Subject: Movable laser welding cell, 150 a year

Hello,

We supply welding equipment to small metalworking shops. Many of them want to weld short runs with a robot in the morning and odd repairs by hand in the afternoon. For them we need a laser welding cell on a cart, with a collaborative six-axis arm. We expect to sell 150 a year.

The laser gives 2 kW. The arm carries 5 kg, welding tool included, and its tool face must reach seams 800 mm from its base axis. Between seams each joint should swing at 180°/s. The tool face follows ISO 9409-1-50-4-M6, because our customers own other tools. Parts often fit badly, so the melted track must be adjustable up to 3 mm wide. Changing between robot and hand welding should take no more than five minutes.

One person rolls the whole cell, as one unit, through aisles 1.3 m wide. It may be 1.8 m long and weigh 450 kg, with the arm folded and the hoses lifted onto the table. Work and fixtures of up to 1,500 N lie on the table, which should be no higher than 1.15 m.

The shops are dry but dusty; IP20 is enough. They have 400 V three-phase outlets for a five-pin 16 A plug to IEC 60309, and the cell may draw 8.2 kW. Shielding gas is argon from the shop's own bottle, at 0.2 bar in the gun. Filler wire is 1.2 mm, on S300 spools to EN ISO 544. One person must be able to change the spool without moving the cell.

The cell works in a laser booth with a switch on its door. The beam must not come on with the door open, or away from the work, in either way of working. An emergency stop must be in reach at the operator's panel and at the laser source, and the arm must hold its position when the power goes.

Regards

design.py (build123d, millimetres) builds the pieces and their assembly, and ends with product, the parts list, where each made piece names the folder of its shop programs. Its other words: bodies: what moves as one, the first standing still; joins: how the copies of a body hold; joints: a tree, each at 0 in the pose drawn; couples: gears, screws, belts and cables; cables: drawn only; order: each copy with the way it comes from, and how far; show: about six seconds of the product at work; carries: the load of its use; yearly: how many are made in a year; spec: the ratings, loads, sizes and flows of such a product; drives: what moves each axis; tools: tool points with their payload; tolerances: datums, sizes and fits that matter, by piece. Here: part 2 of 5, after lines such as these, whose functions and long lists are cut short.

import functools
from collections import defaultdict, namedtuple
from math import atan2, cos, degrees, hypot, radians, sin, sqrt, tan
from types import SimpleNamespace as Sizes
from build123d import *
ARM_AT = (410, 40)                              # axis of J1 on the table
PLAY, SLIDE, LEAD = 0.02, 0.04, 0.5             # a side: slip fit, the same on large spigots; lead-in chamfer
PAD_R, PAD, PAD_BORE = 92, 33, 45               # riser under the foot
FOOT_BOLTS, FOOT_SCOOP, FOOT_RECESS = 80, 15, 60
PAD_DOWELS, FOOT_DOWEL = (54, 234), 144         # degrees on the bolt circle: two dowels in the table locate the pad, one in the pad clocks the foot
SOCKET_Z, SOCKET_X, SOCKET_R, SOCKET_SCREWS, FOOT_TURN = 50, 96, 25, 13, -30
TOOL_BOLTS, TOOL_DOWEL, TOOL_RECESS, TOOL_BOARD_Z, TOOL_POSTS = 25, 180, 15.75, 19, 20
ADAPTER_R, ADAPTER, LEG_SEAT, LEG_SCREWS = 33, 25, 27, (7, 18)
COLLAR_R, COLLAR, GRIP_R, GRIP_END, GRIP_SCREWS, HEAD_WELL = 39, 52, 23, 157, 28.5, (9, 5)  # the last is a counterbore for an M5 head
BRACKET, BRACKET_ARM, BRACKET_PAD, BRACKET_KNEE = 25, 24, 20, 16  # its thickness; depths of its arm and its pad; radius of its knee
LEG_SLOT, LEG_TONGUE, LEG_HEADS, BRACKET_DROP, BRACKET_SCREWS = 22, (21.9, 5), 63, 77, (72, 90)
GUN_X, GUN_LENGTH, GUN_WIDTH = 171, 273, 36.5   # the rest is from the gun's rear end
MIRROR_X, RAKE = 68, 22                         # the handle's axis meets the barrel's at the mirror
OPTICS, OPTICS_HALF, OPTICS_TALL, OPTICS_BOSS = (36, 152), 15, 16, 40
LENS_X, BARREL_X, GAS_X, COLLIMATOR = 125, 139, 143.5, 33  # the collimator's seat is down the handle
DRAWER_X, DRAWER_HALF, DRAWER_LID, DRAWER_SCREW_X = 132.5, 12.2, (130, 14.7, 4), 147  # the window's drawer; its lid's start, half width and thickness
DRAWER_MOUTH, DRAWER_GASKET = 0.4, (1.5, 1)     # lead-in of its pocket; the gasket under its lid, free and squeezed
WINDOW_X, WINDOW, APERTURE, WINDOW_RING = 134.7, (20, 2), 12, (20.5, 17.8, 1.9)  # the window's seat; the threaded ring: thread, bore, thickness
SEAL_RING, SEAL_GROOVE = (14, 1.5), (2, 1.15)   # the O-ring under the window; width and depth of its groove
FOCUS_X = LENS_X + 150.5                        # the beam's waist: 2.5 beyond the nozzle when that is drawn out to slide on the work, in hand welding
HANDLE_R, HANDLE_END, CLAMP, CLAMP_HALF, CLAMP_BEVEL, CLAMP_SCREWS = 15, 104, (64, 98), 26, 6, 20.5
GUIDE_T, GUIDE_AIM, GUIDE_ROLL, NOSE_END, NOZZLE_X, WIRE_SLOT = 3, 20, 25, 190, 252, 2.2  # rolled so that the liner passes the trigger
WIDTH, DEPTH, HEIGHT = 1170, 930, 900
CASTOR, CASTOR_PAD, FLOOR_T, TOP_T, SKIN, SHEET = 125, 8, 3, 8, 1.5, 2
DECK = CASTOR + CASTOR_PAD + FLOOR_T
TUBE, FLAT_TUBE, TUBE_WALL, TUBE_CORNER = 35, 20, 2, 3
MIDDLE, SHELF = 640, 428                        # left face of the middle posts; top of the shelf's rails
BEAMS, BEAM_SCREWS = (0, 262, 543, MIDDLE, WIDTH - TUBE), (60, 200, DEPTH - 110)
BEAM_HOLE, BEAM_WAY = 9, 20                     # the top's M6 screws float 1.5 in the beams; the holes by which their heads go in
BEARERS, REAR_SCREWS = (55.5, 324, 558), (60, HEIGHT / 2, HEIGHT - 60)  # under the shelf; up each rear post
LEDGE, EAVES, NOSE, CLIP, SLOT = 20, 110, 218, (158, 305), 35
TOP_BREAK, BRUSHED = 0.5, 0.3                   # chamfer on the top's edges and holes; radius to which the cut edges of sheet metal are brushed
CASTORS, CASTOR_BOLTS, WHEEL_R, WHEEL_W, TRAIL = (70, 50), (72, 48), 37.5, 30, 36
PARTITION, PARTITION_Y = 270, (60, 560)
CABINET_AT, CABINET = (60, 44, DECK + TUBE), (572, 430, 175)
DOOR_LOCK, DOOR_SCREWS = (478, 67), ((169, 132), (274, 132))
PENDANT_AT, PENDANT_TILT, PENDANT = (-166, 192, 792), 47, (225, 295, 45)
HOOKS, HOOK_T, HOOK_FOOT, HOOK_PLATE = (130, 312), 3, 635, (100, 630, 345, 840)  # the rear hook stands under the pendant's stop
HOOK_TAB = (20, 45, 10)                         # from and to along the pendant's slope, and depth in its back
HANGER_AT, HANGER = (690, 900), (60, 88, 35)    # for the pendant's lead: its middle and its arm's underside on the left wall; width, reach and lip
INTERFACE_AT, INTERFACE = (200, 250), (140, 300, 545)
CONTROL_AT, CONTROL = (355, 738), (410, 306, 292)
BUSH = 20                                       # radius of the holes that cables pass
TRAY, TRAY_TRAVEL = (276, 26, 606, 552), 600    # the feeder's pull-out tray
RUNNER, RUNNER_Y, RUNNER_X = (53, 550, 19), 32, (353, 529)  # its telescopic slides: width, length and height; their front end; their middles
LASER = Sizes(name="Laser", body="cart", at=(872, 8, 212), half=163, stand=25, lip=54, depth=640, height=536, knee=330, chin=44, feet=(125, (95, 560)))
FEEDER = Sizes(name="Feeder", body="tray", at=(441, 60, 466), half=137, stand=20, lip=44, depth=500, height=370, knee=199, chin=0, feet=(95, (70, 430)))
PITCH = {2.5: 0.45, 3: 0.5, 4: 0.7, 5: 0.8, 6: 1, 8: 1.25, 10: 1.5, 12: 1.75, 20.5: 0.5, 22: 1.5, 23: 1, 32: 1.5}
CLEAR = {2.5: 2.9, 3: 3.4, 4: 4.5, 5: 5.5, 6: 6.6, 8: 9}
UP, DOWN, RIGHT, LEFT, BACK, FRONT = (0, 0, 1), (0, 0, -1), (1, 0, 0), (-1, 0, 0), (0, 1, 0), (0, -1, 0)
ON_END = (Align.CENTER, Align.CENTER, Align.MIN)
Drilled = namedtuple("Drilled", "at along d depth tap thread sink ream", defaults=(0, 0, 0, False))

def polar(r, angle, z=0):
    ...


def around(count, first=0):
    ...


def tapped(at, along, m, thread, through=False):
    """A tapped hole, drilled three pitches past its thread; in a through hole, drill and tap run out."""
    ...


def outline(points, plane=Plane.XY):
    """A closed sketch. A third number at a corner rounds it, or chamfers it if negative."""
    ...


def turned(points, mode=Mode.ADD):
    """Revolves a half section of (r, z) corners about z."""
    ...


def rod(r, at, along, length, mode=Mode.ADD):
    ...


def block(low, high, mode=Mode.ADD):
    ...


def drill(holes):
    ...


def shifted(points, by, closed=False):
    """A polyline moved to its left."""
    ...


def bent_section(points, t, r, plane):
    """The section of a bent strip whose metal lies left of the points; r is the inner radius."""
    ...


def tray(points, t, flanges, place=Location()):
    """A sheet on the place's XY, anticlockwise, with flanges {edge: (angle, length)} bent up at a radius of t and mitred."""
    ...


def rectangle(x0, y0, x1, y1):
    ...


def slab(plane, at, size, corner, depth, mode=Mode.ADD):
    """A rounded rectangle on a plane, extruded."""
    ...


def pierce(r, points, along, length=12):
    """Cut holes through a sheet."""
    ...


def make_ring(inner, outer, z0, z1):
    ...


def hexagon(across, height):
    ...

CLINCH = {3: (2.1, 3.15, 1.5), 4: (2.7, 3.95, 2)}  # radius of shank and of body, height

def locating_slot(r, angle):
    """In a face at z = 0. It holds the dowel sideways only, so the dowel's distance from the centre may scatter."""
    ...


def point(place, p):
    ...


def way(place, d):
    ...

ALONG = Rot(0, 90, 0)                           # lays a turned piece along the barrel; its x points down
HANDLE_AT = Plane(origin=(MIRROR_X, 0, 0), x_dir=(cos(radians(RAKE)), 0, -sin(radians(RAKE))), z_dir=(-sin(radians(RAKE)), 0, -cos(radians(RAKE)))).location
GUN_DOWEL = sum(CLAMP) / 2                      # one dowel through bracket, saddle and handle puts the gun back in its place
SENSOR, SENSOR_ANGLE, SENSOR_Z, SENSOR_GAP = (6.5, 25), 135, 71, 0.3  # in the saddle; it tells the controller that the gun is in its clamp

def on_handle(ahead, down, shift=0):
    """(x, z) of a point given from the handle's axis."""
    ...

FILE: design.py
def adapter_holes():
    return ([Drilled(polar(TOOL_BOLTS, a, ADAPTER), DOWN, CLEAR[6], ADAPTER + 1, sink=13.8) for a in around(4, 45)]
            + [tapped(polar(GRIP_SCREWS, a, ADAPTER), DOWN, 5, 10) for a in (90, 270)] + [tapped((LEG_SEAT, 0, z), LEFT, 5, 11) for z in LEG_SCREWS])


def make_adapter(holes=True):
    with BuildPart() as adapter:
        turned([(10, -4), (TOOL_RECESS - PLAY, -4, -LEAD), (TOOL_RECESS - PLAY, 0), (ADAPTER_R, 0, -1), (ADAPTER_R, ADAPTER, -LEAD),
                (GRIP_R - 6 - PLAY, ADAPTER), (GRIP_R - 6 - PLAY, ADAPTER + 3, -LEAD), (10, ADAPTER + 3)])
        if holes:
            block((LEG_SEAT, -LEG_SLOT / 2, -1), (ADAPTER_R + 1, LEG_SLOT / 2, ADAPTER + 1), Mode.SUBTRACT)  # keeps the bracket from twisting
            drill(adapter_holes())
            locating_slot(TOOL_BOLTS, TOOL_DOWEL)
    return adapter.part


def hand_grip_holes():
    return [Drilled(polar(GRIP_SCREWS, a, ADAPTER + COLLAR - HEAD_WELL[1]), DOWN, CLEAR[5], COLLAR - HEAD_WELL[1] + 1) for a in (90, 270)]


def head_wells(holes, depth):
    for h in holes:
        rod(HEAD_WELL[0] / 2, h.at, -Vector(*h.along), depth, Mode.SUBTRACT)


def make_hand_grip(holes=True):
    """The dark spacer, by which the arm is dragged when a seam is taught."""
    bore, middle = GRIP_R - 6, (ADAPTER + GRIP_END) / 2
    with BuildPart() as grip:
        turned([(bore, ADAPTER, -LEAD), (COLLAR_R, ADAPTER, -3), (COLLAR_R, ADAPTER + COLLAR, -4), (GRIP_R, ADAPTER + COLLAR), (GRIP_R, GRIP_END, -3),
                (bore + 1, GRIP_END, -LEAD), (bore + 1, middle), (bore, middle)])
        if holes:
            drill(hand_grip_holes())
            head_wells(hand_grip_holes(), HEAD_WELL[1])
    return grip.part


def leg_holes():
    return [Drilled((x, 0, -LEG_HEADS), UP, CLEAR[5], LEG_HEADS - LEG_SEAT + 1) for x in LEG_SCREWS]


def bracket_holes():
    toward = way(HANDLE_AT, LEFT)
    return (leg_holes()
            + [tapped((x, 0, z), toward, 5, 11) for x, z in (on_handle(-CLAMP_HALF, down, GUN_X) for down in BRACKET_SCREWS)]
            + [Drilled(point(Pos(GUN_X, 0, 0) * HANDLE_AT, (-CLAMP_HALF, 0, GUN_DOWEL)), toward, 4, 7, ream=True)])


def make_bracket(holes=True):
    pad, start, end = lambda back, down: on_handle(-CLAMP_HALF - back, down, GUN_X), CLAMP[0] - 12, CLAMP[1] + 5
    with BuildPart() as bracket:
        extrude(outline([(1, -LEG_SEAT), (1, -BRACKET_DROP, BRACKET_KNEE), (*pad(0, end), 6), (*pad(0, start), 3), (*pad(BRACKET_PAD, start), 6),
                         (*pad(BRACKET_PAD, end - BRACKET_ARM), 8), (ADAPTER - 1, BRACKET_ARM - BRACKET_DROP - 1, 8), (ADAPTER - 1, -LEG_SEAT)], Plane.XZ), BRACKET / 2, both=True)
        if holes:
            for side in (-1, 1):                # the tongue fits the adapter's slot
                block((0, side * LEG_TONGUE[0] / 2, -LEG_SEAT), (ADAPTER, side * BRACKET, -LEG_SEAT - LEG_TONGUE[1]), Mode.SUBTRACT)
            drill(bracket_holes())
            head_wells(leg_holes(), BRACKET_KNEE)
    return bracket.part


def clamp_holes(saddle):
    middle, corner = sum(CLAMP) / 2, (2 * CLAMP_HALF - CLAMP_BEVEL) / sqrt(2)
    if saddle:
        return ([tapped((-0.5, y, middle), LEFT, 5, 13) for y in (-CLAMP_SCREWS, CLAMP_SCREWS)]
                + [Drilled((-HANDLE_R, 0, z), LEFT, CLEAR[5], CLAMP_HALF - HANDLE_R + 1, sink=12) for z in BRACKET_SCREWS]
                + [Drilled((-CLAMP_HALF, 0, GUN_DOWEL), RIGHT, 4, CLAMP_HALF - HANDLE_R + 2, ream=True),
                   Drilled(polar(corner, SENSOR_ANGLE, SENSOR_Z), polar(-1, SENSOR_ANGLE), SENSOR[0], corner - HANDLE_R + 3, ream=True)])
    return [Drilled((CLAMP_HALF - 4, y, middle), LEFT, CLEAR[5], CLAMP_HALF) for y in (-CLAMP_SCREWS, CLAMP_SCREWS)]


def make_clamp_half(saddle, holes=True):
    """In the handle's frame; a slit of 1 lies between the halves."""
    side, back = (-1, CLAMP_HALF) if saddle else (1, CLAMP_HALF - 4)
    with BuildPart() as half:
        extrude(outline([(0.5 * side, -CLAMP_HALF), (back * side, -CLAMP_HALF, -CLAMP_BEVEL if saddle else -1), (back * side, CLAMP_HALF, -CLAMP_BEVEL if saddle else -1), (0.5 * side, CLAMP_HALF)], Plane.XY.offset(CLAMP[0])), CLAMP[1] - CLAMP[0])
        rod(HANDLE_R, (0, 0, 0), UP, HANDLE_END, Mode.SUBTRACT)
        if holes:
            drill(clamp_holes(saddle))
    return half.part


def make_clamp_sensor():
    """From its sensing face"""
    with BuildPart() as sensor:
        turned([(0, 0), (SENSOR[0] / 2 - PLAY, 0, -0.3), (SENSOR[0] / 2 - PLAY, SENSOR[1], -0.3), (0, SENSOR[1])])
    return sensor.part


def make_clamp_knob():
    with BuildPart() as knob:
        turned([(0, -32), (2.5, -32, -0.5), (2.5, 0), (5, 0), (5, 4), (11, 4, 1), (11, 16, 3), (0, 16)])
        with Locations((0, 0, 4)):
            with PolarLocations(12.5, 8):
                Cylinder(2.8, 12, align=ON_END, mode=Mode.SUBTRACT)
    return knob.part


# ---------------------------------------------------------------- Gun
SHELL_SCREWS, SHELL_GROOVES = [(58, 10), (98, -9), on_handle(-11.5, 33), on_handle(11.5, 33)], [(39, 10), (37, 0), (41, -10)]
TRIGGER_LEAD, WOBBLE_LEAD = (27.5, 33), (-35, 24)  # where the leads start, from the handle's axis
ROLLED, GUIDE_PIN = Rot(-GUIDE_ROLL, 0, 0), (10, -10)  # the pin keeps the wire guide in line with the nozzle's slot
FOCUS_SCREW_X, CONTACT_AT = 163, Pos(160, 0, 0) * Rot(-140, 0, 0)  # the screw sets the nozzle's distance and turn; the contact senses the work
GALVO_FLANGE, GALVO_SCREWS, GALVO_PIN, WOBBLE = (28, 3), [(9.5, -9.5), (-9.5, 9.5)], (9.5, 9.5), 0.8  # the mirror's swing spreads the spot over 4 mm
GALVO_SLOT = (3, 2 + 2 * PLAY)                  # length and width of the radial slot for its dowel
HOSE_Z, HOSE_AHEAD, SENSE_Y = -OPTICS_TALL - 3.3, 20, 3.2  # gas hose and sense lead run under the optics body, and down in front of the handle
HOSE_WINDOW, LEAD_LANE = (23, 47), CLAMP_HALF + 4  # they leave by the right shell, and pass beside the clamp, so that its cap comes off freely
HOSE_WAY = [(GAS_X, HOSE_Z), (on_handle(HOSE_AHEAD, 12.7)[0], HOSE_Z), on_handle(HOSE_AHEAD, HOSE_WINDOW[1])]
BARREL_SET_SCREWS = (LENS_X + 4.7, GAS_X + 5)   # on the lens's retaining ring and on the nose, from the side


def optics_outline():
    (x0, x1), h = OPTICS, OPTICS_TALL
    root = lambda ahead: on_handle(ahead, (h - ahead * sin(radians(RAKE))) / cos(radians(RAKE)))
    return [(x0, h), (x0, -h), (*root(-HANDLE_R), 5.5), on_handle(-HANDLE_R, OPTICS_BOSS), on_handle(HANDLE_R, OPTICS_BOSS), (*root(HANDLE_R), 5.5), (x1, -h), (x1, h)]


def optics_holes():
    foot, up = point(HANDLE_AT, (0, 0, OPTICS_BOSS)), way(HANDLE_AT, DOWN)
    return ([Drilled((OPTICS[1], 0, 0), LEFT, 20, OPTICS[1] - LENS_X, ream=True), Drilled((OPTICS[0], 0, 0), RIGHT, 14, LENS_X - OPTICS[0] + 2, ream=True),
             Drilled(foot, up, 20, 16, ream=True), Drilled(foot, up, 12, OPTICS_BOSS - 2),
             Drilled(point(ROLLED, (OPTICS[1], *GUIDE_PIN)), LEFT, 2, 4.5, ream=True), Drilled((OPTICS[0], *GALVO_PIN), RIGHT, 2, 4.5, ream=True)]
            + [tapped((x, side * OPTICS_HALF, z), (0, -side, 0), 3, 6) for x, z in SHELL_SCREWS for side in (-1, 1)] + [tapped((OPTICS[0], *p), RIGHT, 3, 6) for p in GALVO_SCREWS]
            + [tapped((x, -OPTICS_HALF, 0), BACK, 3, OPTICS_HALF - 10, through=True) for x in BARREL_SET_SCREWS]
            + [tapped(point(HANDLE_AT, (HANDLE_R, 0, OPTICS_BOSS - 7)), way(HANDLE_AT, LEFT), 4, 6, through=True),
               tapped((DRAWER_SCREW_X, 0, OPTICS_TALL), DOWN, 3, 6, through=True), tapped((GAS_X, 0, -OPTICS_TALL), UP, 5, 6, through=True)])


def gasket_half():
    return (DRAWER_X + BARREL_X) / 2 - DRAWER_LID[0]


def make_optics_body(holes=True):
    with BuildPart() as body:
        extrude(outline(optics_outline(), Plane.XZ), OPTICS_HALF, both=True)
        if holes:
            middle, seat, half = (DRAWER_X + BARREL_X) / 2, OPTICS_TALL - DRAWER_GASKET[1], gasket_half() + 0.3
            block((middle - half, -OPTICS_HALF, seat), (middle + half, OPTICS_HALF, OPTICS_TALL), Mode.SUBTRACT)
            slab(Plane.XY.offset(seat), (middle, 0), (BARREL_X - DRAWER_X, 2 * DRAWER_HALF), 3, -seat - DRAWER_HALF, Mode.SUBTRACT)
            chamfer(body.faces().filter_by(Plane.XY).filter_by_position(Axis.Z, seat - 0.1, seat + 0.1)[0].inner_wires()[0].edges(), DRAWER_MOUTH)
            drill(optics_holes())
    return body.part


def make_drawer_gasket():
    """Self-adhesive, in its recess round the pocket; the lid squeezes it by a third, and so shuts the gas in and the dust out"""
    with BuildPart() as gasket:
        with BuildSketch():
            with Locations(((DRAWER_X + BARREL_X) / 2, 0)):
                RectangleRounded(2 * gasket_half(), 2 * DRAWER_LID[1], 1)
                RectangleRounded(BARREL_X - DRAWER_X + 2 * DRAWER_MOUTH, 2 * (DRAWER_HALF + DRAWER_MOUTH), 3 + DRAWER_MOUTH, mode=Mode.SUBTRACT)
        extrude(amount=DRAWER_GASKET[0])
    return gasket.part


WINDOW_THREAD = WINDOW_X + WINDOW[1] - 1.5 * PITCH[WINDOW_RING[0]]  # the ring's thread runs on past the window's face


def drawer_holes():
    return [Drilled((DRAWER_X, 0, 0), RIGHT, APERTURE, BARREL_X - DRAWER_X), tapped((DRAWER_SCREW_X, 0, OPTICS_TALL + DRAWER_LID[2]), DOWN, 3, DRAWER_LID[2], through=True)]


def make_window_drawer(holes=True):
    """A closed cartridge: seal, window and ring lie below its faces, so nothing rubs or drops as it slides. Its lid lies flush in the top of the gun. The blade is"""
    (start, half, lid), side = DRAWER_LID, DRAWER_HALF - 0.15
    with BuildPart() as drawer:
        slab(Plane.XY.offset(OPTICS_TALL), ((start + OPTICS[1]) / 2, 0), (OPTICS[1] - start, 2 * half), 1, lid)
        extrude(outline([(*p, 3) for p in rectangle(DRAWER_X + PLAY, -side, BARREL_X - 0.15, side)], Plane.XY.offset(OPTICS_TALL)), -OPTICS_TALL - side)
        if holes:
            rod(WINDOW[0] / 2, (WINDOW_X, 0, 0), RIGHT, BARREL_X - WINDOW_X, Mode.SUBTRACT)
            rod(WINDOW_RING[0] / 2, (WINDOW_THREAD, 0, 0), RIGHT, BARREL_X - WINDOW_THREAD, Mode.SUBTRACT)
            add(make_ring(SEAL_RING[0] / 2, SEAL_RING[0] / 2 + SEAL_GROOVE[0], WINDOW_X - SEAL_GROOVE[1], WINDOW_X).moved(ALONG), mode=Mode.SUBTRACT)
            drill(drawer_holes())
    return drawer.part


def make_drawer_screw():
    """Its thin neck stays in the lid's thread, so it is the drawer's knob too."""
    with BuildPart() as screw:
        turned([(0, -9), (1.5, -9, -0.3), (1.5, -5), (1.15, -5), (1.15, 0), (4, 0), (4, 5, -0.8), (0, 5)])
    return screw.part


def trigger_outline(room=0):
    return shifted([on_handle(*p) for p in ((24.5, 22), (28.5, 56), (43, 56), (46, 48), (39, 18), (30, 18))], -room, closed=True)


def make_gun_shell(side):
    """side -1 is the half on the gun's right."""
    half, shape = GUN_WIDTH / 2, [(0, 0), on_handle(-38, 36), on_handle(-25, 44), on_handle(-23, CLAMP[0] - 1), on_handle(34, CLAMP[0] - 1), on_handle(34, 22), (110, -26), (OPTICS[1], -26), (OPTICS[1], 20), (51, 21), (31, 28), (4, 21)]
    with BuildPart() as shell:
        extrude(outline(shape, Plane.XZ), half)
        chamfer(shell.faces().sort_by(Axis.Y)[0].edges(), 4)
        extrude(outline([(*p, *q[2:]) for p, q in zip(shifted([p[:2] for p in optics_outline()], -1.2, closed=True), optics_outline())], Plane.XZ), OPTICS_HALF, mode=Mode.SUBTRACT)
        extrude(outline(trigger_outline(0.3), Plane.XZ), 7, mode=Mode.SUBTRACT)
        rod(HANDLE_R + 0.4, point(HANDLE_AT, (0, 0, OPTICS_BOSS - 2)), way(HANDLE_AT, UP), 40, Mode.SUBTRACT)
        rod(11, (8, 0, 0), RIGHT, OPTICS[0] - 7, Mode.SUBTRACT)                                    # wobble motor
        rod(2, point(HANDLE_AT, (WOBBLE_LEAD[0], 0, WOBBLE_LEAD[1] - 4)), way(HANDLE_AT, UP), 24, Mode.SUBTRACT)
        extrude(bent_section(shifted(HOSE_WAY, -2.4), 4.8, 9.6, Plane.XZ), SENSE_Y + 0.8, mode=Mode.SUBTRACT)  # gas hose and sense lead
        extrude(outline([HOSE_WAY[0], (*HOSE_WAY[1], 12), HOSE_WAY[2], on_handle(0, HOSE_WINDOW[1]), on_handle(0, 0)], Plane.XZ), SENSE_Y + 0.8, mode=Mode.SUBTRACT)  # their way lies open to the optics body
        block((GAS_X - 6, -5.5, -OPTICS_TALL - 8), (GAS_X + 5.5, 0, -OPTICS_TALL), Mode.SUBTRACT)    # its elbow
        block((OPTICS[0] - 7, -OPTICS_HALF, -OPTICS_HALF), (OPTICS[0], 0, OPTICS_HALF), Mode.SUBTRACT)   # the wobble motor's flange
        block((DRAWER_LID[0] - 0.3, -DRAWER_LID[1] - 0.3, OPTICS_TALL), (OPTICS[1], 0, 30), Mode.SUBTRACT)  # the drawer's lid
        with BuildSketch(Plane.XZ.offset(half)):
            with Locations(*SHELL_GROOVES):
                SlotOverall(24, 2, rotation=-6)
        extrude(amount=-0.8, mode=Mode.SUBTRACT)
        for x, z in SHELL_SCREWS:
            drill([Drilled((x, -half, z), BACK, CLEAR[3], 6, sink=7.1)])
        if side > 0:
            mirror(about=Plane.XZ, mode=Mode.REPLACE)
        else:
            slab(Plane(HANDLE_AT * Plane.XZ.location), (HOSE_AHEAD, sum(HOSE_WINDOW) / 2), (5.2, HOSE_WINDOW[1] - HOSE_WINDOW[0]), 2, -half, Mode.SUBTRACT)
            rod(1.5, point(HANDLE_AT, (TRIGGER_LEAD[0], 0, TRIGGER_LEAD[1])), FRONT, half, Mode.SUBTRACT)
    return shell.part


def make_trigger():
    with BuildPart() as trigger:
        extrude(outline([(*p, 1.5) for p in trigger_outline()], Plane.XZ), 7, both=True)
    return trigger.part


def make_wobble_motor():
    """Galvanometer, along the barrel. Its spigot centres it, and a dowel in its flange's slot clocks the mirror's rest position."""
    (size, t), x = GALVO_FLANGE, OPTICS[0]
    with BuildPart() as motor:
        turned([(0, 14), (9, 14, -1), (9, x), (7 - PLAY, x), (7 - PLAY, x + 8, -LEAD), (2.03, x + 8), (2.03, 20), (0, 20)])
        slab(Plane.XY.offset(x - t), (0, 0), (size, size), 3, t)
        rod(2.03, (0, 0, 20), UP, x, Mode.SUBTRACT)
        pierce(CLEAR[3] / 2, [(-z, y, x) for y, z in GALVO_SCREWS], UP)
        with BuildSketch(Plane.XY.offset(x)):
            with PolarLocations(hypot(*GALVO_PIN), 1, degrees(atan2(GALVO_PIN[0], -GALVO_PIN[1]))):
                SlotOverall(*GALVO_SLOT)
        extrude(amount=-t, mode=Mode.SUBTRACT)
    return motor.part


def make_wobble_mirror():
    with BuildPart() as galvo:
        turned([(0, 20), (2, 20), (2, MIRROR_X - 12), (6, MIRROR_X - 9), (6, MIRROR_X + 10), (0, MIRROR_X + 10)])
        split(bisect_by=Plane(origin=(0, 0, MIRROR_X), z_dir=polar(cos(radians(45 - RAKE / 2)), 0, sin(radians(45 - RAKE / 2)))), keep=Keep.BOTTOM)
    return galvo.part


def make_lens(d, edge, crown):
    with BuildPart() as lens:
        turned([(0, 0), (d / 2, 0), (d / 2, edge), *([(d / 4, edge + crown, d)] if crown else []), (0, edge + crown)])
    return lens.part


def make_lens_spacer():
    """Retains the focus lens under a set screw"""
    return make_ring(8.5, 10 - PLAY, LENS_X + 3, DRAWER_X - 0.2)


def make_window_seal():
    """In the drawer's groove; the ring screws the window down on it, until the glass meets its seat."""
    with BuildPart() as seal:
        Torus(sum(SEAL_RING) / 2, SEAL_RING[1] / 2)
    return seal.part


def make_window_ring():
    """Threaded retaining ring for 20 mm optics, with two slots for its key."""
    thread, bore, height = WINDOW_RING
    with BuildPart() as ring:
        add(make_ring(bore / 2, thread / 2, 0, height))
        block((-thread, -0.5, height - 0.6), (thread, 0.5, height), Mode.SUBTRACT)
    return ring.part


def make_gas_elbow():
    """Swivel elbow M5, from its seat; the barb points along -x."""
    drop = HOSE_Z + OPTICS_TALL
    with BuildPart() as elbow:
        turned([(0, 5), (2.5, 5, -0.4), (2.5, 0), (4, 0), (4, -7.5, -0.5), (0, -7.5)])
        rod(1.5, (0, 0, drop), LEFT, 11)
        rod(1.1, (0, 0, drop - 1.5), UP, 12, Mode.SUBTRACT)
        rod(1, (0, 0, drop), LEFT, 11, Mode.SUBTRACT)
    return elbow.part


def nose_holes():
    contact = ALONG.inverse() * CONTACT_AT
    return [tapped((-14, 0, FOCUS_SCREW_X), RIGHT, 4, 7, through=True), Drilled(point(contact, (0, 0, 14)), way(contact, DOWN), 3, 9, ream=True)] + [Drilled((0, side * 9, GAS_X), (0, -side, 0), 2, 3) for side in (-1, 1)]


def make_nose(holes=True, groove=True):
    """Insulates the focus tube from the gun, and clamps the wire guide's arm. Gas enters by the groove and two holes, in front of the window."""
    gas = [(10 - PLAY, GAS_X - 1.5), (9, GAS_X - 1.5), (9, GAS_X + 1.5), (10 - PLAY, GAS_X + 1.5)] * groove
    shoulder = OPTICS[1] + GUIDE_T
    with BuildPart() as nose:
        turned([(7, BARREL_X), (10 - PLAY, BARREL_X, -LEAD), *gas, (10 - PLAY, shoulder), (14, shoulder, -LEAD), (14, shoulder + 15, -2), (11, shoulder + 15), (11, NOSE_END, -1.5), (7, NOSE_END)])
        if holes:
            drill(nose_holes())
    return nose.part


def make_contact_pin():
    """Its sprung tip rides on the focus tube; its barrel is 0.06 tight in the nose."""
    with BuildPart() as pin:
        turned([(0, 7 - PLAY), (0.9, 7 - PLAY, 0.6), (0.9, 8.5), (1.53, 8.5, -0.2), (1.53, 13.5), (0, 13.5)])
    return pin.part


def make_focus_tube():
    with BuildPart() as tube:
        turned([(5.125, NOSE_END - 36), (7 - PLAY, NOSE_END - 36, -LEAD), (7 - PLAY, NOSE_END + 12), (8.5, NOSE_END + 12, -1), (8.5, NOZZLE_X - 6), (7.2, NOZZLE_X),
                (6, NOZZLE_X), (6, NOZZLE_X - 14), (5.125, NOZZLE_X - 14)])
    return tube.part


WIRE_WAY = Pos(0, 0, FOCUS_X) * Rot(0, -GUIDE_AIM, 0) * Pos(-WIRE_SLOT / 2, 0, 0)  # the slot's floor, which a 2 mm wire clears
WIRE_RUN, WIRE_MOUTH = 29, (13, 1.5)            # its length; length and depth of its last stretch, which opens into the bore
NOZZLE_THROAT = (6.5, 18)                       # diameter and depth of the bore's rear, where the swinging beam is still wide


def make_nozzle(relief=True):
    """M12 thread."""
    neck = [(6, NOZZLE_X - 3), (4.8, NOZZLE_X - 3), (4.8, NOZZLE_X)] if relief else [(6, NOZZLE_X)]
    with BuildPart() as nozzle:
        turned([(2.5, NOZZLE_X - 11), (6, NOZZLE_X - 11, -1.2), *neck, (7.5, NOZZLE_X), (7.5, NOZZLE_X + 6), (3.5, GUN_LENGTH), (2.5, GUN_LENGTH)])
        drill([Drilled((0, 0, NOZZLE_X - 11), UP, *NOZZLE_THROAT)])
        if relief:
            with Locations(WIRE_WAY):
                block((0, -WIRE_SLOT / 2, -WIRE_RUN), (10, WIRE_SLOT / 2, 0), Mode.SUBTRACT)
                block((-WIRE_MOUTH[1], -WIRE_SLOT / 2, -WIRE_MOUTH[0]), (1, WIRE_SLOT / 2, 0), Mode.SUBTRACT)
                rod(WIRE_SLOT / 2, (1, 0, -WIRE_MOUTH[0]), LEFT, WIRE_MOUTH[1] + 1, Mode.SUBTRACT)
    return nozzle.part


QBH_NOSE, QBH_THREAD, QBH_PINS = 54, 11, 124     # the plug's length to its shoulder; the receiver's thread; the bayonet's place
FIBRE_END = COLLIMATOR + 47                     # at the collimator's focus
RECEIVER_END, LOCK_RING, BREAKOUT = FIBRE_END + QBH_NOSE, HANDLE_END + 7, (150, 20, 14)  # the leads end on the breakout at this place and radius; its length
CUFF_END, BAYONET = HANDLE_END + 80, 30


def handle_holes():
    """A slip fit on the saddle's dowel, so that the gun lifts off by hand."""
    return [Drilled((-HANDLE_R, 0, GUN_DOWEL), RIGHT, 4 + PLAY, 5, ream=True)]


def make_handle_tube(holes=True, thread=True):
    """The QBH receiver screws into its end, M22 x 1.5."""
    mouth = [(11, HANDLE_END), (11, HANDLE_END - QBH_THREAD - 3), (10.25, HANDLE_END - QBH_THREAD - 3)] if thread else [(10.25, HANDLE_END)]
    with BuildPart() as tube:
        turned([(6, COLLIMATOR), (8, COLLIMATOR), (8, OPTICS_BOSS - 14), (10 - PLAY, OPTICS_BOSS - 14, -LEAD), (10 - PLAY, OPTICS_BOSS), (HANDLE_R, OPTICS_BOSS, -LEAD),
                (HANDLE_R, HANDLE_END, -LEAD), *mouth, (10.25, HANDLE_END - 19), (7, HANDLE_END - 19), (7, FIBRE_END - 2), (6, FIBRE_END - 2)])
        if holes:
            drill(handle_holes())
    return tube.part


def fibre_nose(play):
    """Half section of a QBH plug's nose: the end cap, the cone on which it seats, and the barrel."""
    return [(6 + play, FIBRE_END), (6 + play, HANDLE_END - 8), (6, HANDLE_END - 8), (8, HANDLE_END), (8 + play, HANDLE_END), (8 + play, RECEIVER_END)]


def make_fibre_receiver():
    """QBH receiver: cone seat, bayonet with its locking ring, and the contacts that close the plug's interlock"""
    with BuildPart() as receiver:
        turned([(0, HANDLE_END - QBH_THREAD), (11, HANDLE_END - QBH_THREAD, -1), (11, HANDLE_END), (HANDLE_R, HANDLE_END), (HANDLE_R, LOCK_RING), (17, LOCK_RING), (17, RECEIVER_END, -1), (0, RECEIVER_END)])
        turned([(0, FIBRE_END), *fibre_nose(0.05), (0, RECEIVER_END)], Mode.SUBTRACT)
        for turn in (0, 180):
            with Locations(Rot(0, 0, turn + BAYONET)):
                block((0, -1.6, QBH_PINS), (11, 1.6, RECEIVER_END), Mode.SUBTRACT)
            revolve(outline(rectangle(7, QBH_PINS - 1.52, 11, QBH_PINS + 1.52), Plane.XZ).rotate(Axis.Z, turn - 12), Axis.Z, BAYONET + 24, mode=Mode.SUBTRACT)
    return receiver.part


def make_fibre_plug():
    """QBH plug, on the fibre's end."""
    with BuildPart() as plug:
        turned([(0, FIBRE_END), (6, FIBRE_END), (6, HANDLE_END - 8), (8, HANDLE_END), (8, RECEIVER_END + 0.2), (12, RECEIVER_END + 0.2), (12, CUFF_END - 18), (7, CUFF_END - 4), (0, CUFF_END - 4)])
        rod(1.5, (-10.5, 0, QBH_PINS), RIGHT, 21)
    return plug.part


def make_breakout():
    """Clipped round the plug: the gas coupling and the signal plug, by which the gun parts from the sleeve"""
    return make_ring(12, BREAKOUT[1] + 3.5, BREAKOUT[0], BREAKOUT[0] + BREAKOUT[2])


def make_cuff():
    """The laced end of the sleeve. It hangs on the receiver's shoulder, and so keeps the sleeve's weight off the plug."""
    with BuildPart() as cuff:
        turned([(HANDLE_R - 0.4, CLAMP[1] + 1), (24, CLAMP[1] + 1, 4), (27, HANDLE_END + 22, 60), (26, CUFF_END), (24, CUFF_END), (24, HANDLE_END + 30), (22, LOCK_RING), (HANDLE_R - 0.4, LOCK_RING)])
        block((-18, 12, LOCK_RING + 1), (19, 28, HANDLE_END + 38), Mode.SUBTRACT)      # the gap in its lacing, for the leads
    return cuff.part


GUIDE_KNEE = (OPTICS[1], -21)
GUIDE_DROP = (FOCUS_X - GUIDE_KNEE[0]) * sin(radians(GUIDE_AIM)) + GUIDE_KNEE[1] * cos(radians(GUIDE_AIM))  # so that the sleeve points at the focus
GUIDE_AT = Pos(GUIDE_KNEE[0], 0, GUIDE_KNEE[1]) * Rot(0, 90 - GUIDE_AIM, 0) * Pos(GUIDE_DROP, 0, GUIDE_T)


def guide_arm_holes():
    return [Drilled(point(GUIDE_AT, (0, 0, 0)), way(GUIDE_AT, DOWN), 9, GUIDE_T + 1, ream=True), Drilled((OPTICS[1], *GUIDE_PIN), RIGHT, 2.1, GUIDE_T + 1)]


def make_guide_arm(holes=True):
    x, _, z = point(GUIDE_AT, (9, 0, -GUIDE_T))
    with BuildPart() as arm:
        extrude(bent_section([(OPTICS[1], 14), GUIDE_KNEE, (x, z)], GUIDE_T, GUIDE_T, Plane.XZ), 14, both=True)
        fillet(arm.edges().filter_by(Axis.X).group_by(Axis.Z)[-1], 13)
        pierce(10.1, [(OPTICS[1], 0, 0)], RIGHT)
        if holes:
            drill(guide_arm_holes())
    return arm.part


def sleeve_holes():
    return [tapped((6.5, 0, 3), LEFT, 3, 4, through=True)._replace(depth=6.5, thread=5)]


def make_guide_sleeve(holes=True):
    """Insulates the wire from the gun. It takes the liner's nipple at the rear, under a set screw, and the wire tube in an M6 thread at the front."""
    with BuildPart() as sleeve:
        turned([(2.5, -GUIDE_T - 3), (4.5 - PLAY, -GUIDE_T - 3, -0.3), (4.5 - PLAY, 0), (6.5, 0), (6.5, 20), (7.5, 21), (7.5, 30, -1), *([(3, 30), (3, 19), (2.5, 19)] if holes else [(2.5, 30)])])
        if holes:
            drill(sleeve_holes())
    return sleeve.part

def make_wire_tube():
    """From its shoulder. In the guide sleeve, its tail meets the liner's nipple and its tip stands short of the nozzle's slot; each wire size has its own tip"""
    with BuildPart() as tube:
        turned([(1.6, -23.5), (2.45, -23.5), (2.45, -8), (3, -8), (3, 0), (4, 0), (4, 6), (3, 6), (3, 44), (1.5, 56), (0.7, 56), (0.7, -20)])
    return tube.part


def make_liner_end(cap):
    with BuildPart() as end:
        turned([(2.45, 32), (8, 32), (8, 46, 3), (0, 46), (0, 44), (2.45, 44)] if cap else [(0.8, 0), (9, 0), (9, 18), (7, 20), (7, 32), (2.45, 32), (2.45, 44), (0.8, 44)])
    return end.part

# ---------------------------------------------------------------- Cart
LONG_RAIL, SHORT_RAIL, SIDE_RAIL = MIDDLE - TUBE, WIDTH - MIDDLE - 2 * TUBE, DEPTH - 2 * TUBE
CASTOR_PLACES = [(x, y) for y in (CASTORS[1], DEPTH - CASTORS[1]) for x in (CASTORS[0], WIDTH - CASTORS[0])]
CASTOR_HOLES = [(x * CASTOR_BOLTS[0] / 2, y * CASTOR_BOLTS[1] / 2) for x in (-1, 1) for y in (-1, 1)]
ARM_CABLE_AT = ((BEAMS[2] + TUBE + MIDDLE) / 2, 150)  # through the table, between two beams
FIXTURE_HOLES = [(x, y, TOP_T) for x in range(130, 531, 100) for y in range(60, 461, 100) if hypot(x - ARM_AT[0], y - ARM_AT[1]) > PAD_R + 20]  # for stops and clamps
# Where cables pass
CORD_GRIPS, DIVIDER_BUSHES = [(860, 310), (480, 800)], [(760, 260), (865, 322), (760, 800), (840, 800)]
SHELF_BUSHES, CABINET_BUSHES, INLET_AT = [(600, 740), (120, 560)], (60, 195, 365, 535), (700, 262)
INLET_SCREWS, INLET_COVER = [(x, y) for x in (-30, 30) for y in (-30, 30)], 75
INTERLOCK_AT, WORK_GRIP = (600, 560), (1090, 800)
HOOK_SCREWS = [((HOOK_PLATE[0] + HOOK_PLATE[2]) / 2 + y, 722) for y in (-76, 0, 76)]
HANGER_SCREWS = [(HANGER_AT[0] + y, HANGER_AT[1] + 30) for y in (-17, 17)]
INTERFACE_SCREWS = [(INTERFACE_AT[1] + y, 900) for y in (-90, 90)]
RUNNER_SCREWS, TRAY_SCREWS = (28, 268, 528), (58, 228, 408)  # from the slides' front end


def make_tube(length, height=TUBE):
    with BuildPart() as tube:
        with BuildSketch():
            RectangleRounded(TUBE, height, TUBE_CORNER)
            RectangleRounded(TUBE - 2 * TUBE_WALL, height - 2 * TUBE_WALL, TUBE_CORNER - TUBE_WALL, mode=Mode.SUBTRACT)
        extrude(amount=length)
    return tube.part


def beam_holes(upper):
    """The screws' holes in the upper wall, which are drilled in the welded frame to the top's pattern, or those for their heads in the lower."""
    side, d = (1, BEAM_HOLE) if upper else (-1, BEAM_WAY)
    return [Drilled((0, side * FLAT_TUBE / 2, y - TUBE), (0, -side, 0), d, TUBE_WALL + 1) for y in BEAM_SCREWS]


def foot_bolts():
    return [point(Pos(ARM_AT), polar(FOOT_BOLTS, a + FOOT_TURN, TOP_T)) for a in around(4, 45)]


def front_rail_holes():
    """Room for the tip of the foot's bolt that stands over the rail."""
    return [Drilled((y - TUBE / 2, FLAT_TUBE / 2, x - TUBE), FRONT, 12, TUBE_WALL + 1) for x, y, _ in foot_bolts() if 0 < y < TUBE]


def post_holes():
    """For the rear wall's sheet-metal screws."""
    return [Drilled((0, TUBE / 2, z), FRONT, 4.1, TUBE_WALL + 1) for z in REAR_SCREWS]


def make_drilled_tube(length, height, holes):
    with BuildPart() as tube:
        add(make_tube(length, height))
        drill(holes)
    return tube.part


def make_floor_plate():
    with BuildPart() as plate:
        slab(Plane.XY, (WIDTH / 2, DEPTH / 2), (WIDTH + 2 * LEDGE, DEPTH + 2 * LEDGE), 4, FLOOR_T)
        pierce(CLEAR[8] / 2, [(x + u, y + v, 0) for x, y in CASTOR_PLACES for u, v in CASTOR_HOLES], UP)
    return plate.part


def castor_pad_holes():
    return [tapped((*p, 0), UP, 8, CASTOR_PAD, through=True) for p in CASTOR_HOLES]


def make_castor_pad(holes=True):
    with BuildPart() as pad:
        slab(Plane.XY, (0, 0), (CASTOR_BOLTS[0] + 28, CASTOR_BOLTS[1] + 28), 8, CASTOR_PAD)
        if holes:
            drill(castor_pad_holes())
    return pad.part


def make_wheel_chock():
    """One of the laser's wheels stands in its window"""
    with BuildPart() as chock:
        slab(Plane.XY, (0, 0), (52, 62), 5, CASTOR_PAD)
        slab(Plane.XY, (0, 0), (32, 39), 2, CASTOR_PAD, Mode.SUBTRACT)
    return chock.part


def top_holes():
    holes = ([tapped((x + TUBE / 2, y, TOP_T), DOWN, 6, TOP_T, through=True) for x in BEAMS for y in BEAM_SCREWS]
             + [tapped(at, DOWN, 8, TOP_T, through=True) for at in foot_bolts() + FIXTURE_HOLES]
             + [Drilled(point(Pos(ARM_AT), polar(FOOT_BOLTS, a + FOOT_TURN, TOP_T)), DOWN, 6, TOP_T + 2, ream=True) for a in PAD_DOWELS])
    return [h._replace(sink=(h.tap or h.d) + 2 * TOP_BREAK) for h in holes]


def make_top_plate(holes=True):
    x1, y0, y1 = WIDTH + NOSE, -EAVES, DEPTH + EAVES
    edge = [(0, y0), (x1 - CLIP[0], y0), (x1, y0 + CLIP[1]), (x1, y1 - CLIP[1]), (x1 - CLIP[0], y1), (0, y1)]
    grips = shifted(edge, 30 + SLOT / 2, closed=True)
    with BuildPart() as plate:
        with BuildSketch():
            add(outline([(*p, 6) for p in edge]))
            for a, b, count in zip(grips[1:4], grips[2:5], (1, 2, 1)):  # the right edge has two, with a bridge of 50 that holds its rim
                with Locations(((a[0] + b[0]) / 2, (a[1] + b[1]) / 2)):
                    with GridLocations(0, 180 + 50, 1, count):
                        RectangleRounded(180, SLOT, 10, rotation=degrees(atan2(b[1] - a[1], b[0] - a[0])), mode=Mode.SUBTRACT)
            with Locations(ARM_CABLE_AT):
                Circle(BUSH, mode=Mode.SUBTRACT)
        extrude(amount=TOP_T)
        if holes:
            chamfer(plate.edges().filter_by(Plane.XY), TOP_BREAK)
            drill(top_holes())
    return plate.part


def make_panel(corners, t, holes=()):
    """A flat sheet with round holes (x, y, radius)."""
    with BuildPart() as panel:
        extrude(outline(rectangle(*corners)), t)
        for x, y, r in holes:
            pierce(r, [(x, y, 0)], UP)
    return panel.part


def bush_holes(points):
    return [(*p, BUSH) for p in points]


def make_right_wall():
    return make_panel((TUBE_CORNER, DECK, DEPTH - TUBE_CORNER, DECK + HEIGHT), SKIN)


def make_left_wall():
    inlet = [(*INLET_AT, 26), (*INTERLOCK_AT, 11.15)] + [(INLET_AT[0] + u, INLET_AT[1] + v, CLEAR[4] / 2) for u, v in INLET_SCREWS]
    return make_panel((TUBE_CORNER, DECK, DEPTH - TUBE_CORNER, DECK + HEIGHT), SKIN, bush_holes(CORD_GRIPS) + inlet + [(*p, CLEAR[6] / 2) for p in HOOK_SCREWS + HANGER_SCREWS])


def make_divider():
    return make_panel((TUBE, DECK + TUBE, DEPTH - TUBE, DECK + HEIGHT - FLAT_TUBE), SKIN, bush_holes(DIVIDER_BUSHES))


def rear_screws():
    return [(x + TUBE / 2, DECK + z) for x in (0, MIDDLE, WIDTH - TUBE) for z in REAR_SCREWS]


def make_rear_wall():
    """Comes off for the control box and the plugs; the laser's warm air and the gas hose pass its slots"""
    with BuildPart() as wall:
        add(make_panel((TUBE_CORNER, DECK + 1, WIDTH - TUBE_CORNER, DECK + HEIGHT - 1), SKIN, [(*p, 3) for p in rear_screws()]))
        with BuildSketch():
            with Locations((MIDDLE + TUBE + SHORT_RAIL / 2, DECK + 430)):
                with GridLocations(145, 20, 3, 38):
                    SlotOverall(130, 11)
        extrude(amount=SKIN, mode=Mode.SUBTRACT)
    return wall.part


def make_air_baffle():
    """Closes the bay round the laser's back, so that the fans' warm air can only leave by the rear wall"""
    x0, x1, z1, (x, _, z) = MIDDLE + TUBE - TUBE_CORNER, WIDTH, DECK + HEIGHT - 1, LASER.at
    with BuildPart() as baffle:
        with BuildSketch():
            add(outline(rectangle(x0, DECK, x1, z1)))
            with Locations(*[(u + HALF, v) for u in COLUMNS[1:] for v in (DECK + HALF, DECK + HEIGHT + HALF - FLAT_TUBE)]):
                Rectangle(TUBE + 1, TUBE + 1, mode=Mode.SUBTRACT)
            with Locations((x, z + LASER.height / 2)):
                RectangleRounded(2 * LASER.half - 8, LASER.height - 8, 5, mode=Mode.SUBTRACT)
            with Locations(WORK_GRIP):
                Circle(BUSH, mode=Mode.SUBTRACT)
        extrude(amount=SKIN)
    return baffle.part


def make_partition():
    return make_panel((PARTITION_Y[0], SHELF + SHEET, PARTITION_Y[1], DECK + HEIGHT - FLAT_TUBE), SHEET, [(*p, CLEAR[6] / 2) for p in INTERFACE_SCREWS])


def control_screws(at=(0, 0)):
    return [(at[0] + s * (CONTROL[0] / 2 - 40), at[1] + s * (CONTROL[1] / 2 - 60)) for s in (-1, 1)]


def control_threads():
    return [((*p, 0), UP) for p in control_screws()]


def interface_threads():
    return [((INTERFACE[0] / 2, y - INTERFACE_AT[1], z - SHELF - SHEET), LEFT) for y, z in INTERFACE_SCREWS]


def on_runners(stations, z):
    return [(x, RUNNER_Y + y, z) for x in RUNNER_X for y in stations]


def tray_window():
    """Between the slides, shelf and tray carry nothing."""
    slab(Plane.XY.offset(-1), (sum(RUNNER_X) / 2, 300), (RUNNER_X[1] - RUNNER_X[0] - RUNNER[0] - 20, 420), 10, RUNNER[2] + 2 * SHEET, Mode.SUBTRACT)


def make_shelf():
    """Its lip ends at the partition; the tray's front carries it on."""
    with BuildPart() as shelf:
        add(tray(rectangle(TUBE + 4, TUBE - 5, MIDDLE - 4, DEPTH - TUBE + 10), SHEET, {0: (90, 15)}))
        block((TRAY[0] - 2, 0, -1), (MIDDLE, RUNNER_Y, 30), Mode.SUBTRACT)
        tray_window()
        pierce(BUSH, [(*p, 0) for p in SHELF_BUSHES], UP)
        pierce(CLEAR[6] / 2, [(*p, 0) for p in control_screws(CONTROL_AT)], UP)
        pierce(CLINCH[4][0], on_runners(RUNNER_SCREWS, 0), UP)
    return shelf.part


RUNNER_TIERS = [(RUNNER[0] / 2, 0), (24.4, 5.1), (18.4, 10.1)]  # half width and underside of the channel, the middle member and the runner


def make_runner(tier):
    """A member of a telescopic slide that lies flat, from its front end."""
    (_, long, high), (half, floor), stroke = RUNNER, RUNNER_TIERS[tier], TRAY_TRAVEL / 2
    with BuildPart() as member:
        block((-half, 0, floor), (half, long, floor + 3.8))
        if tier < 2:
            (inner, bed), wall = RUNNER_TIERS[tier + 1], half - 3.9 * tier
            block((-wall, 0, floor), (wall, long, bed + 5.9))
            block((-inner - 0.1, 0, bed - 0.1), (inner + 0.1, long, bed + 3.9), Mode.SUBTRACT)
            block((3.5 - inner, 0, bed), (inner - 3.5, long, high), Mode.SUBTRACT)
            block((7.5, 4, bed - 3), (13.5, stroke + 12, bed), Mode.SUBTRACT)
        else:
            block((3.9 - half, 0, floor), (half - 3.9, long, high))
        if tier:
            block((8, stroke + 4, floor - 2.5), (13, stroke + 12, floor))
        for y in RUNNER_SCREWS:                 # the channel's screws are driven through the other two
            rod(5, (0, y, 2), UP, high, Mode.SUBTRACT)
            rod(CLEAR[4] / 2, (0, y, 0), UP, 2, Mode.SUBTRACT)
        for y in TRAY_SCREWS * (tier == 2):
            rod(2, (0, y, floor), UP, high, Mode.SUBTRACT)
    return member.part


def make_feeder_tray():
    """From the top of the shelf. Its front hangs down before the slides, and its rear edge stands up behind the feeder's feet."""
    (x0, y0, x1, y1), z = TRAY, RUNNER[2]
    with BuildPart() as plate:
        extrude(bent_section([(y0 + SHEET, 1), (y0 + SHEET, z), (y1, z), (y1, z + 14)], SHEET, SHEET, Plane.YZ.offset(x0)), x1 - x0)
        tray_window()
        pierce(CLEAR[4] / 2, on_runners(TRAY_SCREWS, z), UP)
    return plate.part


def make_bush():
    """Open snap bushing; its flange bears on z = 0."""
    with BuildPart() as bush:
        turned([(BUSH - 3, 2, 1), (BUSH + 3, 2, 0.8), (BUSH + 3, 0), (BUSH, 0), (BUSH, -9, -LEAD), (BUSH - 3, -9, 1)])
    return bush.part


def make_cord_grip(d, t=SHEET):
    """Split grommet with a lip, for a wall t thick: the hole squeezes it onto its cable, and without it passes the cable's plug."""
    with BuildPart() as grip:
        turned([(d / 2, 2, 1), (BUSH + 3, 2, 0.8), (BUSH + 3, 0), (BUSH + 0.5, 0), (BUSH + 0.5, -t), (BUSH + 1.5, -t), (BUSH - 1, -t - 7), (d / 2, -t - 7, 1)])
    return grip.part


def make_mains_inlet():
    """IEC 60309-2 flanged inlet, 16 A 3P+N+E 6 h: a shroud of 56.1 with its key at the earth pin, and pins on a circle of 26.5."""
    with BuildPart() as inlet:
        slab(Plane.XY, (0, 0), (75, 75), 7, 4)
        rod(3, (0, -29.3, 4), UP, 39)
        turned([(0, -25), (25, -25, -1), (25, 0), (28.05, 0), (28.05, 43, -1), (24.4, 43), (24.4, 6), (0, 6)])
        for a in around(5, 270):
            rod(3.5 if a == 270 else 2.5, polar(13.25, a, 6), UP, 36)
        pierce(CLEAR[4] / 2, [(*p, 2) for p in INLET_SCREWS], UP)
    return inlet.part


def make_inlet_cover():
    """Shuts in the inlet's terminals, and grips the mains lead in its gland"""
    with BuildPart() as cover:
        slab(Plane.XY, (0, 0), (75, 75), 7, 3)
        turned([(0, 3), (29, 3), (29, INLET_COVER - 22, 4), (14, INLET_COVER - 22), (14, INLET_COVER, 4), (0, INLET_COVER)])
        turned([(0, 0), (26.5, 0), (26.5, INLET_COVER - 25), (6, INLET_COVER - 25), (6, INLET_COVER), (0, INLET_COVER)], Mode.SUBTRACT)
        pierce(CLEAR[4] / 2, [(*p, 2) for p in INLET_SCREWS], UP)
    return cover.part


def make_work_clamp():
    """Lies on its side; its jaws point to the front and its lead leaves the right handle"""
    jaw = [(0, -28), (0, -10), (6, -6), (6, 12), (0, 16), (0, 40), (12, 48), (20, 115, 3), (33, 115, 3), (18, 30, 20), (13, -18, 8)]
    with BuildPart() as clamp:
        extrude(outline(jaw), 22)
        mirror(about=Plane.YZ)
    return clamp.part


def make_earth_stud():
    with BuildPart() as stud:
        turned([(0, 0), (3.25, 0), (3.25, 0.8), (2.5, 0.8), (2.5, 10, -0.4), (0, 10)])
    return stud.part


LUG_END = (17, 0, 3)


def make_earth_lug():
    with BuildPart() as lug:
        slab(Plane.XY.offset(0.8), (4, 0), (18, 10), 4.9, 1)
        rod(2.2, LUG_END, LEFT, 8)
        rod(2.65, (0, 0, 0), UP, 2, Mode.SUBTRACT)
    return lug.part


# Castors: the swivel's axis is z, the floor z = 0, and the wheel trails toward +x
def make_castor_plate():
    with BuildPart() as plate:
        slab(Plane.XY.offset(CASTOR - 4), (0, 0), (CASTOR_BOLTS[0] + 24, CASTOR_BOLTS[1] + 24), 8, 4)
        rod(26, (0, 0, CASTOR - 15), UP, 12)
        pierce(CLEAR[8] / 2, [(x, y, CASTOR) for x, y in CASTOR_HOLES], UP)
    return plate.part


def make_castor_race():
    with BuildPart() as race:
        turned([(0, CASTOR - 21), (33, CASTOR - 21, 2), (33, CASTOR - 15, 2), (0, CASTOR - 15)])
    return race.part


def make_castor_fork():
    top, half = CASTOR - 21.2, WHEEL_W / 2 + 3
    with BuildPart() as fork:
        extrude(outline([(-33, top), (-30, top - 16, 10), (TRAIL - 10, WHEEL_R - 13, 10), (TRAIL + 14, WHEEL_R - 8, 10), (TRAIL + 2, top - 20), (TRAIL + 2, top)], Plane.XZ), half + 3, both=True)
        block((-40, -half, 0), (80, half, top - 4), Mode.SUBTRACT)
        rod(5, (TRAIL, -half - 4, WHEEL_R), BACK, 2 * half + 8)
        for side in (-1, 1):
            rod(8, (TRAIL, side * (half + 3), WHEEL_R), (0, side, 0), 6)
    return fork.part


def make_castor_pedal():
    top = CASTOR - 22
    with BuildPart() as pedal:
        extrude(bent_section([(TRAIL + 2, top - 3), (TRAIL + 22, top - 3), (TRAIL + 42, top - 42), (TRAIL + 54, top - 42)], 2.5, 3, Plane.XZ), 19, both=True)
    return pedal.part


def make_castor_wheel(tyre):
    half = WHEEL_W / 2
    with BuildPart() as wheel:
        turned([(27, -half), (WHEEL_R, -half, 7), (WHEEL_R, half, 7), (27, half)] if tyre else
               [(5.1, -half - 2), (11, -half - 2), (13, 3 - half), (22, 3 - half), (24, -half), (27, -half), (27, half), (24, half), (22, half - 3), (13, half - 3), (11, half + 2), (5.1, half + 2)])
    return wheel.part


# The locked cabinet, from its front left bottom corner
# The switchgear is clipped on a top-hat rail, EN 60715 TH 35-7.5, with toggles and terminal screws toward the door
RAIL, RAIL_HAT, RAIL_T, RAIL_SLOT, RAIL_PITCH = (275, 35, 7.5), 27, 1, (18, 5.2), 25
SWITCHGEAR = {"End stop": (9.5, 45, 35), "Safety relay": (45, 100, 110), "Earth terminal": (25, 60, 62), "Breaker": (72, 85, 75), "Contactor": (60, 90, 95)}  # width, height, depth
GEAR_ROW = [*SWITCHGEAR, "End stop"]            # from the left
GEAR_CATCH = (0.6, 1.5, 20)                     # barb, thickness and length
GEAR_X, GEAR_Y, GEAR_Z, GEAR_BACK = 290, 180, INLET_AT[1] - CABINET_AT[2], 2  # the middle of the rail's back; the units stand off its brackets
RAIL_SCREWS = [side * (RAIL[0] - RAIL_PITCH) / 2 for side in (-1, 1)]
HINGE_AT = (-3.5, -1.2)


def gear_x(k):
    """The middle of a unit of the row."""
    widths = [SWITCHGEAR[name][0] for name in GEAR_ROW]
    return GEAR_X - sum(widths) / 2 + sum(widths[:k]) + widths[k] / 2


def make_gear_bracket():
    with BuildPart() as bracket:
        extrude(bent_section([(0, GEAR_Z + 30), (0, SHEET), (28, SHEET)], SHEET, SHEET, Plane.YZ), 30, both=True)
        pierce(CLINCH[4][0], [(0, 0, GEAR_Z)], BACK)
    return bracket.part


def make_mounting_rail():
    """Along x, with its back on z = 0."""
    (length, width, depth), hat = RAIL, RAIL_HAT / 2
    half = [(hat, 0), (hat, depth - RAIL_T), (width / 2, depth - RAIL_T), (width / 2, depth), (hat - RAIL_T, depth), (hat - RAIL_T, RAIL_T)]
    with BuildPart() as rail:
        extrude(outline(half + [(-y, z) for y, z in half[::-1]], Plane.YZ), length / 2, both=True)
        with BuildSketch():
            with GridLocations(RAIL_PITCH, 0, length // RAIL_PITCH, 1):
                SlotOverall(*RAIL_SLOT)
        extrude(amount=RAIL_T, mode=Mode.SUBTRACT)
    return rail.part


def make_cabinet_tub():
    w, d, h = CABINET
    with BuildPart() as tub:
        add(tray(rectangle(2 * SHEET, 0, w - 2 * SHEET, d - 2 * SHEET), SHEET, {1: (90, h - 3 * SHEET), 3: (90, h - 3 * SHEET)}))
    return tub.part


def make_cabinet_hood():
    w, d, h = CABINET
    with BuildPart() as hood:
        extrude(bent_section([(d - SHEET - 0.5, 0), (d - SHEET - 0.5, h - SHEET), (0, h - SHEET)][::-1], SHEET, SHEET / 2 + 0.5, Plane.YZ), w)
        pierce(BUSH, [(x, d, GEAR_Z) for x in CABINET_BUSHES], BACK)
    return hood.part


def make_cabinet_door():
    w, _, h = CABINET
    with BuildPart() as door:
        extrude(outline([(*p, 5) for p in rectangle(0, 3, w, h)], Plane.XZ.offset(1.8)), SHEET)
        pierce(11.15, [(DOOR_LOCK[0], 0, DOOR_LOCK[1])], BACK)
        pierce(CLEAR[4] / 2, [(x, 0, z) for x, z in DOOR_SCREWS], BACK)
    return door.part


def pocket_nuts():
    return [(x, SHEET - 1.8, z) for x, z in DOOR_SCREWS]


def make_door_pocket():
    """Holds the wiring diagram against the door"""
    (x0, z), (x1, _) = DOOR_SCREWS
    with BuildPart() as pocket:
        extrude(bent_section([(-1.8, z + 12), (-1.8, z - 100), (44, z - 100), (44, z - 84)], SHEET, SHEET, Plane.YZ.offset(x0 - 20)), x1 - x0 + 40)
        pierce(CLINCH[4][0], pocket_nuts(), BACK)
    return pocket.part


def make_hinge_leaf(moving):
    """Piano hinge, about z."""
    with BuildPart() as leaf:
        block((2.9, -0.6, 10), (26, 0.6, 166)) if moving else block((2.3, 3.2, 10), (3.5, 28, 166))
        for k in range(moving, 6, 2):
            rod(2.7, (0, 0, 10.2 + 26 * k), UP, 25.6)
            block((0, -0.6, 10.2 + 26 * k), (3, 0.6, 35.8 + 26 * k)) if moving else block((0.8, 1.4, 10.2 + 26 * k), (2.6, 4.4, 35.8 + 26 * k))
    return leaf.part


def make_panel_part(head, back=30, d=22):
    """Goes through a hole in a panel and takes a nut. head is the half section in front of the panel, from the axis out."""
    with BuildPart() as part:
        turned([(0, -back), (d / 2, -back, -LEAD), (d / 2, 0), *head[::-1]])
    return part.part


def make_panel_nut(d=22):
    with BuildPart() as nut:
        hexagon(d + 5, 5)
        rod(d / 2, (0, 0, 0), UP, 5, Mode.SUBTRACT)
    return nut.part


def make_lock_body():
    with BuildPart() as body:
        add(make_panel_part([(0, 14), (11, 14, 1.5), (12, 3), (15, 3, 1), (15, 0)], 14))
        rod(7, (0, 0, -14), UP, 28, Mode.SUBTRACT)
    return body.part


def make_lock_barrel():
    with BuildPart() as barrel:
        rod(6.9, (0, 0, -17), UP, 31.5)
        block((-3.5, -3.5, -18.9), (3.5, 3.5, -17))
        block((-1, -4.5, 9), (1, 4.5, 15), Mode.SUBTRACT)
        rod(2.5, (0, 0, -19), UP, 10, Mode.SUBTRACT)
    return barrel.part


LATCH_GRIP = FEEDER.stand + SKIN + SHEET + 0.2  # from the spool door's face to its tongue


def make_latch_body():
    with BuildPart() as body:
        add(make_panel_part([(0, 2.5), (14, 2.5, 1), (14, 0)], 14))
        rod(7, (0, 0, -14), UP, 28, Mode.SUBTRACT)
    return body.part


def make_latch_wing():
    """Low enough to pass the partition."""
    with BuildPart() as wing:
        rod(6.9, (0, 0, -LATCH_GRIP), UP, LATCH_GRIP + 2.6)
        slab(Plane.XY.offset(2.6), (0, 0), (7, 34), 3, 5.4)
        block((-3.5, -3.5, -LATCH_GRIP - 1.9), (3.5, 3.5, -LATCH_GRIP))
        rod(2.5, (0, 0, -LATCH_GRIP - 2), UP, 10, Mode.SUBTRACT)
    return wing.part


def make_lock_tongue():
    with BuildPart() as tongue:
        slab(Plane.XY.offset(-19), (0, -16), (16, 52), 6, 2)
        block((-3.55, -3.55, -20), (3.55, 3.55, 0), Mode.SUBTRACT)
    return tongue.part


def make_lock_keep():
    with BuildPart() as keep:
        extrude(bent_section([(9.4, DOOR_LOCK[1] - 32), (9.4, SHEET), (38, SHEET)], 3, 3, Plane.YZ.offset(DOOR_LOCK[0] - 20)), 40)
    return keep.part


def make_switchgear(name):
    """In the rail's frame. The two springy catches of its foot snap behind the rail's lips."""
    (width, height, depth), (_, span, face), (barb, thick, long) = SWITCHGEAR[name], RAIL, GEAR_CATCH
    lip, under = span / 2, face - RAIL_T
    half = [(lip + 0.4, GEAR_BACK), (lip - barb, under - 0.5), (lip - barb, under), (lip, under), (lip, long), (lip - 1, long), (lip - 1, face)]
    with BuildPart() as unit:
        slab(Plane.XY.offset(GEAR_BACK), (0, 0), (width, height), 2, depth - 22)
        slab(Plane.XY.offset(GEAR_BACK), (0, 0), (width, 44), 2, depth)
        extrude(outline(half + [(-y, z) for y, z in half[::-1]], Plane.YZ), width, both=True, mode=Mode.SUBTRACT)
        for side in (-1, 1):
            block((-width, side * (lip + thick), 0), (width, side * (lip + thick + 1), long), Mode.SUBTRACT)
    return unit.part


def make_enclosure(size, threads):
    """A bought cabinet with a door seam and two tapped holes."""
    w, d, h = size
    with BuildPart() as box:
        slab(Plane.XZ.offset(-d / 2), (0, h / 2), (w, h), 10, d)
        chamfer(box.faces().sort_by(Axis.Y)[0].edges(), 3)
        block((-w, 20 - d / 2, -1), (w, 22 - d / 2, h + 1), Mode.SUBTRACT)
        slab(Plane.XZ.offset(d / 2 - 23), (0, h / 2), (w - 6, h - 6), 8, 4)
        for at, along in threads:
            rod(3, at, along, 12, Mode.SUBTRACT)
    return box.part


# The pendant: z out of its screen, x up the slope
PENDANT_PLACE = Pos(PENDANT_AT) * Rot(0, -PENDANT_TILT, 0)


def make_pendant_body():
    with BuildPart() as body:
        slab(Plane.XY.offset(-PENDANT[2]), (0, 0), PENDANT[:2], 30, PENDANT[2])
        fillet(body.faces().sort_by(Axis.Z)[-1].edges(), 6)
        chamfer(body.faces().sort_by(Axis.Z)[0].edges(), 8)
        slab(Plane.XY.offset(-1), (-8, 10), (160, 213), 3, 1, Mode.SUBTRACT)
        rod(10, (66, -PENDANT[1] / 2, -24), BACK, 5, Mode.SUBTRACT)
        with BuildSketch(Plane.XY.offset(-12)):   # the seam of its two shells
            Rectangle(PENDANT[0] + 2, PENDANT[1] + 2)
            RectangleRounded(PENDANT[0] - 2, PENDANT[1] - 2, 29, mode=Mode.SUBTRACT)
        extrude(amount=1.2, mode=Mode.SUBTRACT)
        with Locations((0, 0, -PENDANT[2])):      # wells of their screws
            with GridLocations(PENDANT[0] - 44, PENDANT[1] - 44, 2, 2):
                Cylinder(4.5, 14, align=ON_END, mode=Mode.SUBTRACT)
        for y in (y - PENDANT_AT[1] for y in HOOKS):  # hanging slots
            block((HOOK_TAB[0] - 1, y - 1, -PENDANT[2]), (HOOK_TAB[1] + 1, y + HOOK_T + 1, HOOK_TAB[2] + 1 - PENDANT[2]), Mode.SUBTRACT)
    return body.part


def make_pendant_screen():
    with BuildPart() as screen:
        slab(Plane.XY.offset(-1), (-8, 10), (160, 213), 3, 1)
    return screen.part


def make_pendant_grip():
    """The hand grip behind the front end, and its pad."""
    with BuildPart() as grip:
        slab(Plane.XZ.offset(PENDANT[1] / 2 - 66), (-12, -PENDANT[2] - 29), (128, 58), 22, 66)
        slab(Plane.XZ.offset(PENDANT[1] / 2), (-14, -PENDANT[2] - 6), (108, 52), 18, 8)
        fillet(grip.faces().sort_by(Axis.Y)[0].edges(), 5)
        with BuildSketch(Plane.XZ.offset(PENDANT[1] / 2 - 24)):   # the edge of its strap
            with Locations((-12, -PENDANT[2] - 29)):
                Rectangle(130, 58)
                RectangleRounded(125, 55, 20.5, mode=Mode.SUBTRACT)
        extrude(amount=2, mode=Mode.SUBTRACT)
    return grip.part


def make_mushroom(r, z):
    with BuildPart() as head:
        turned([(0, z), (0.6 * r, z), (0.6 * r, z + 8), (r, z + 8), (r, z + 20, 0.35 * r), (0, z + 22)])
    return head.part
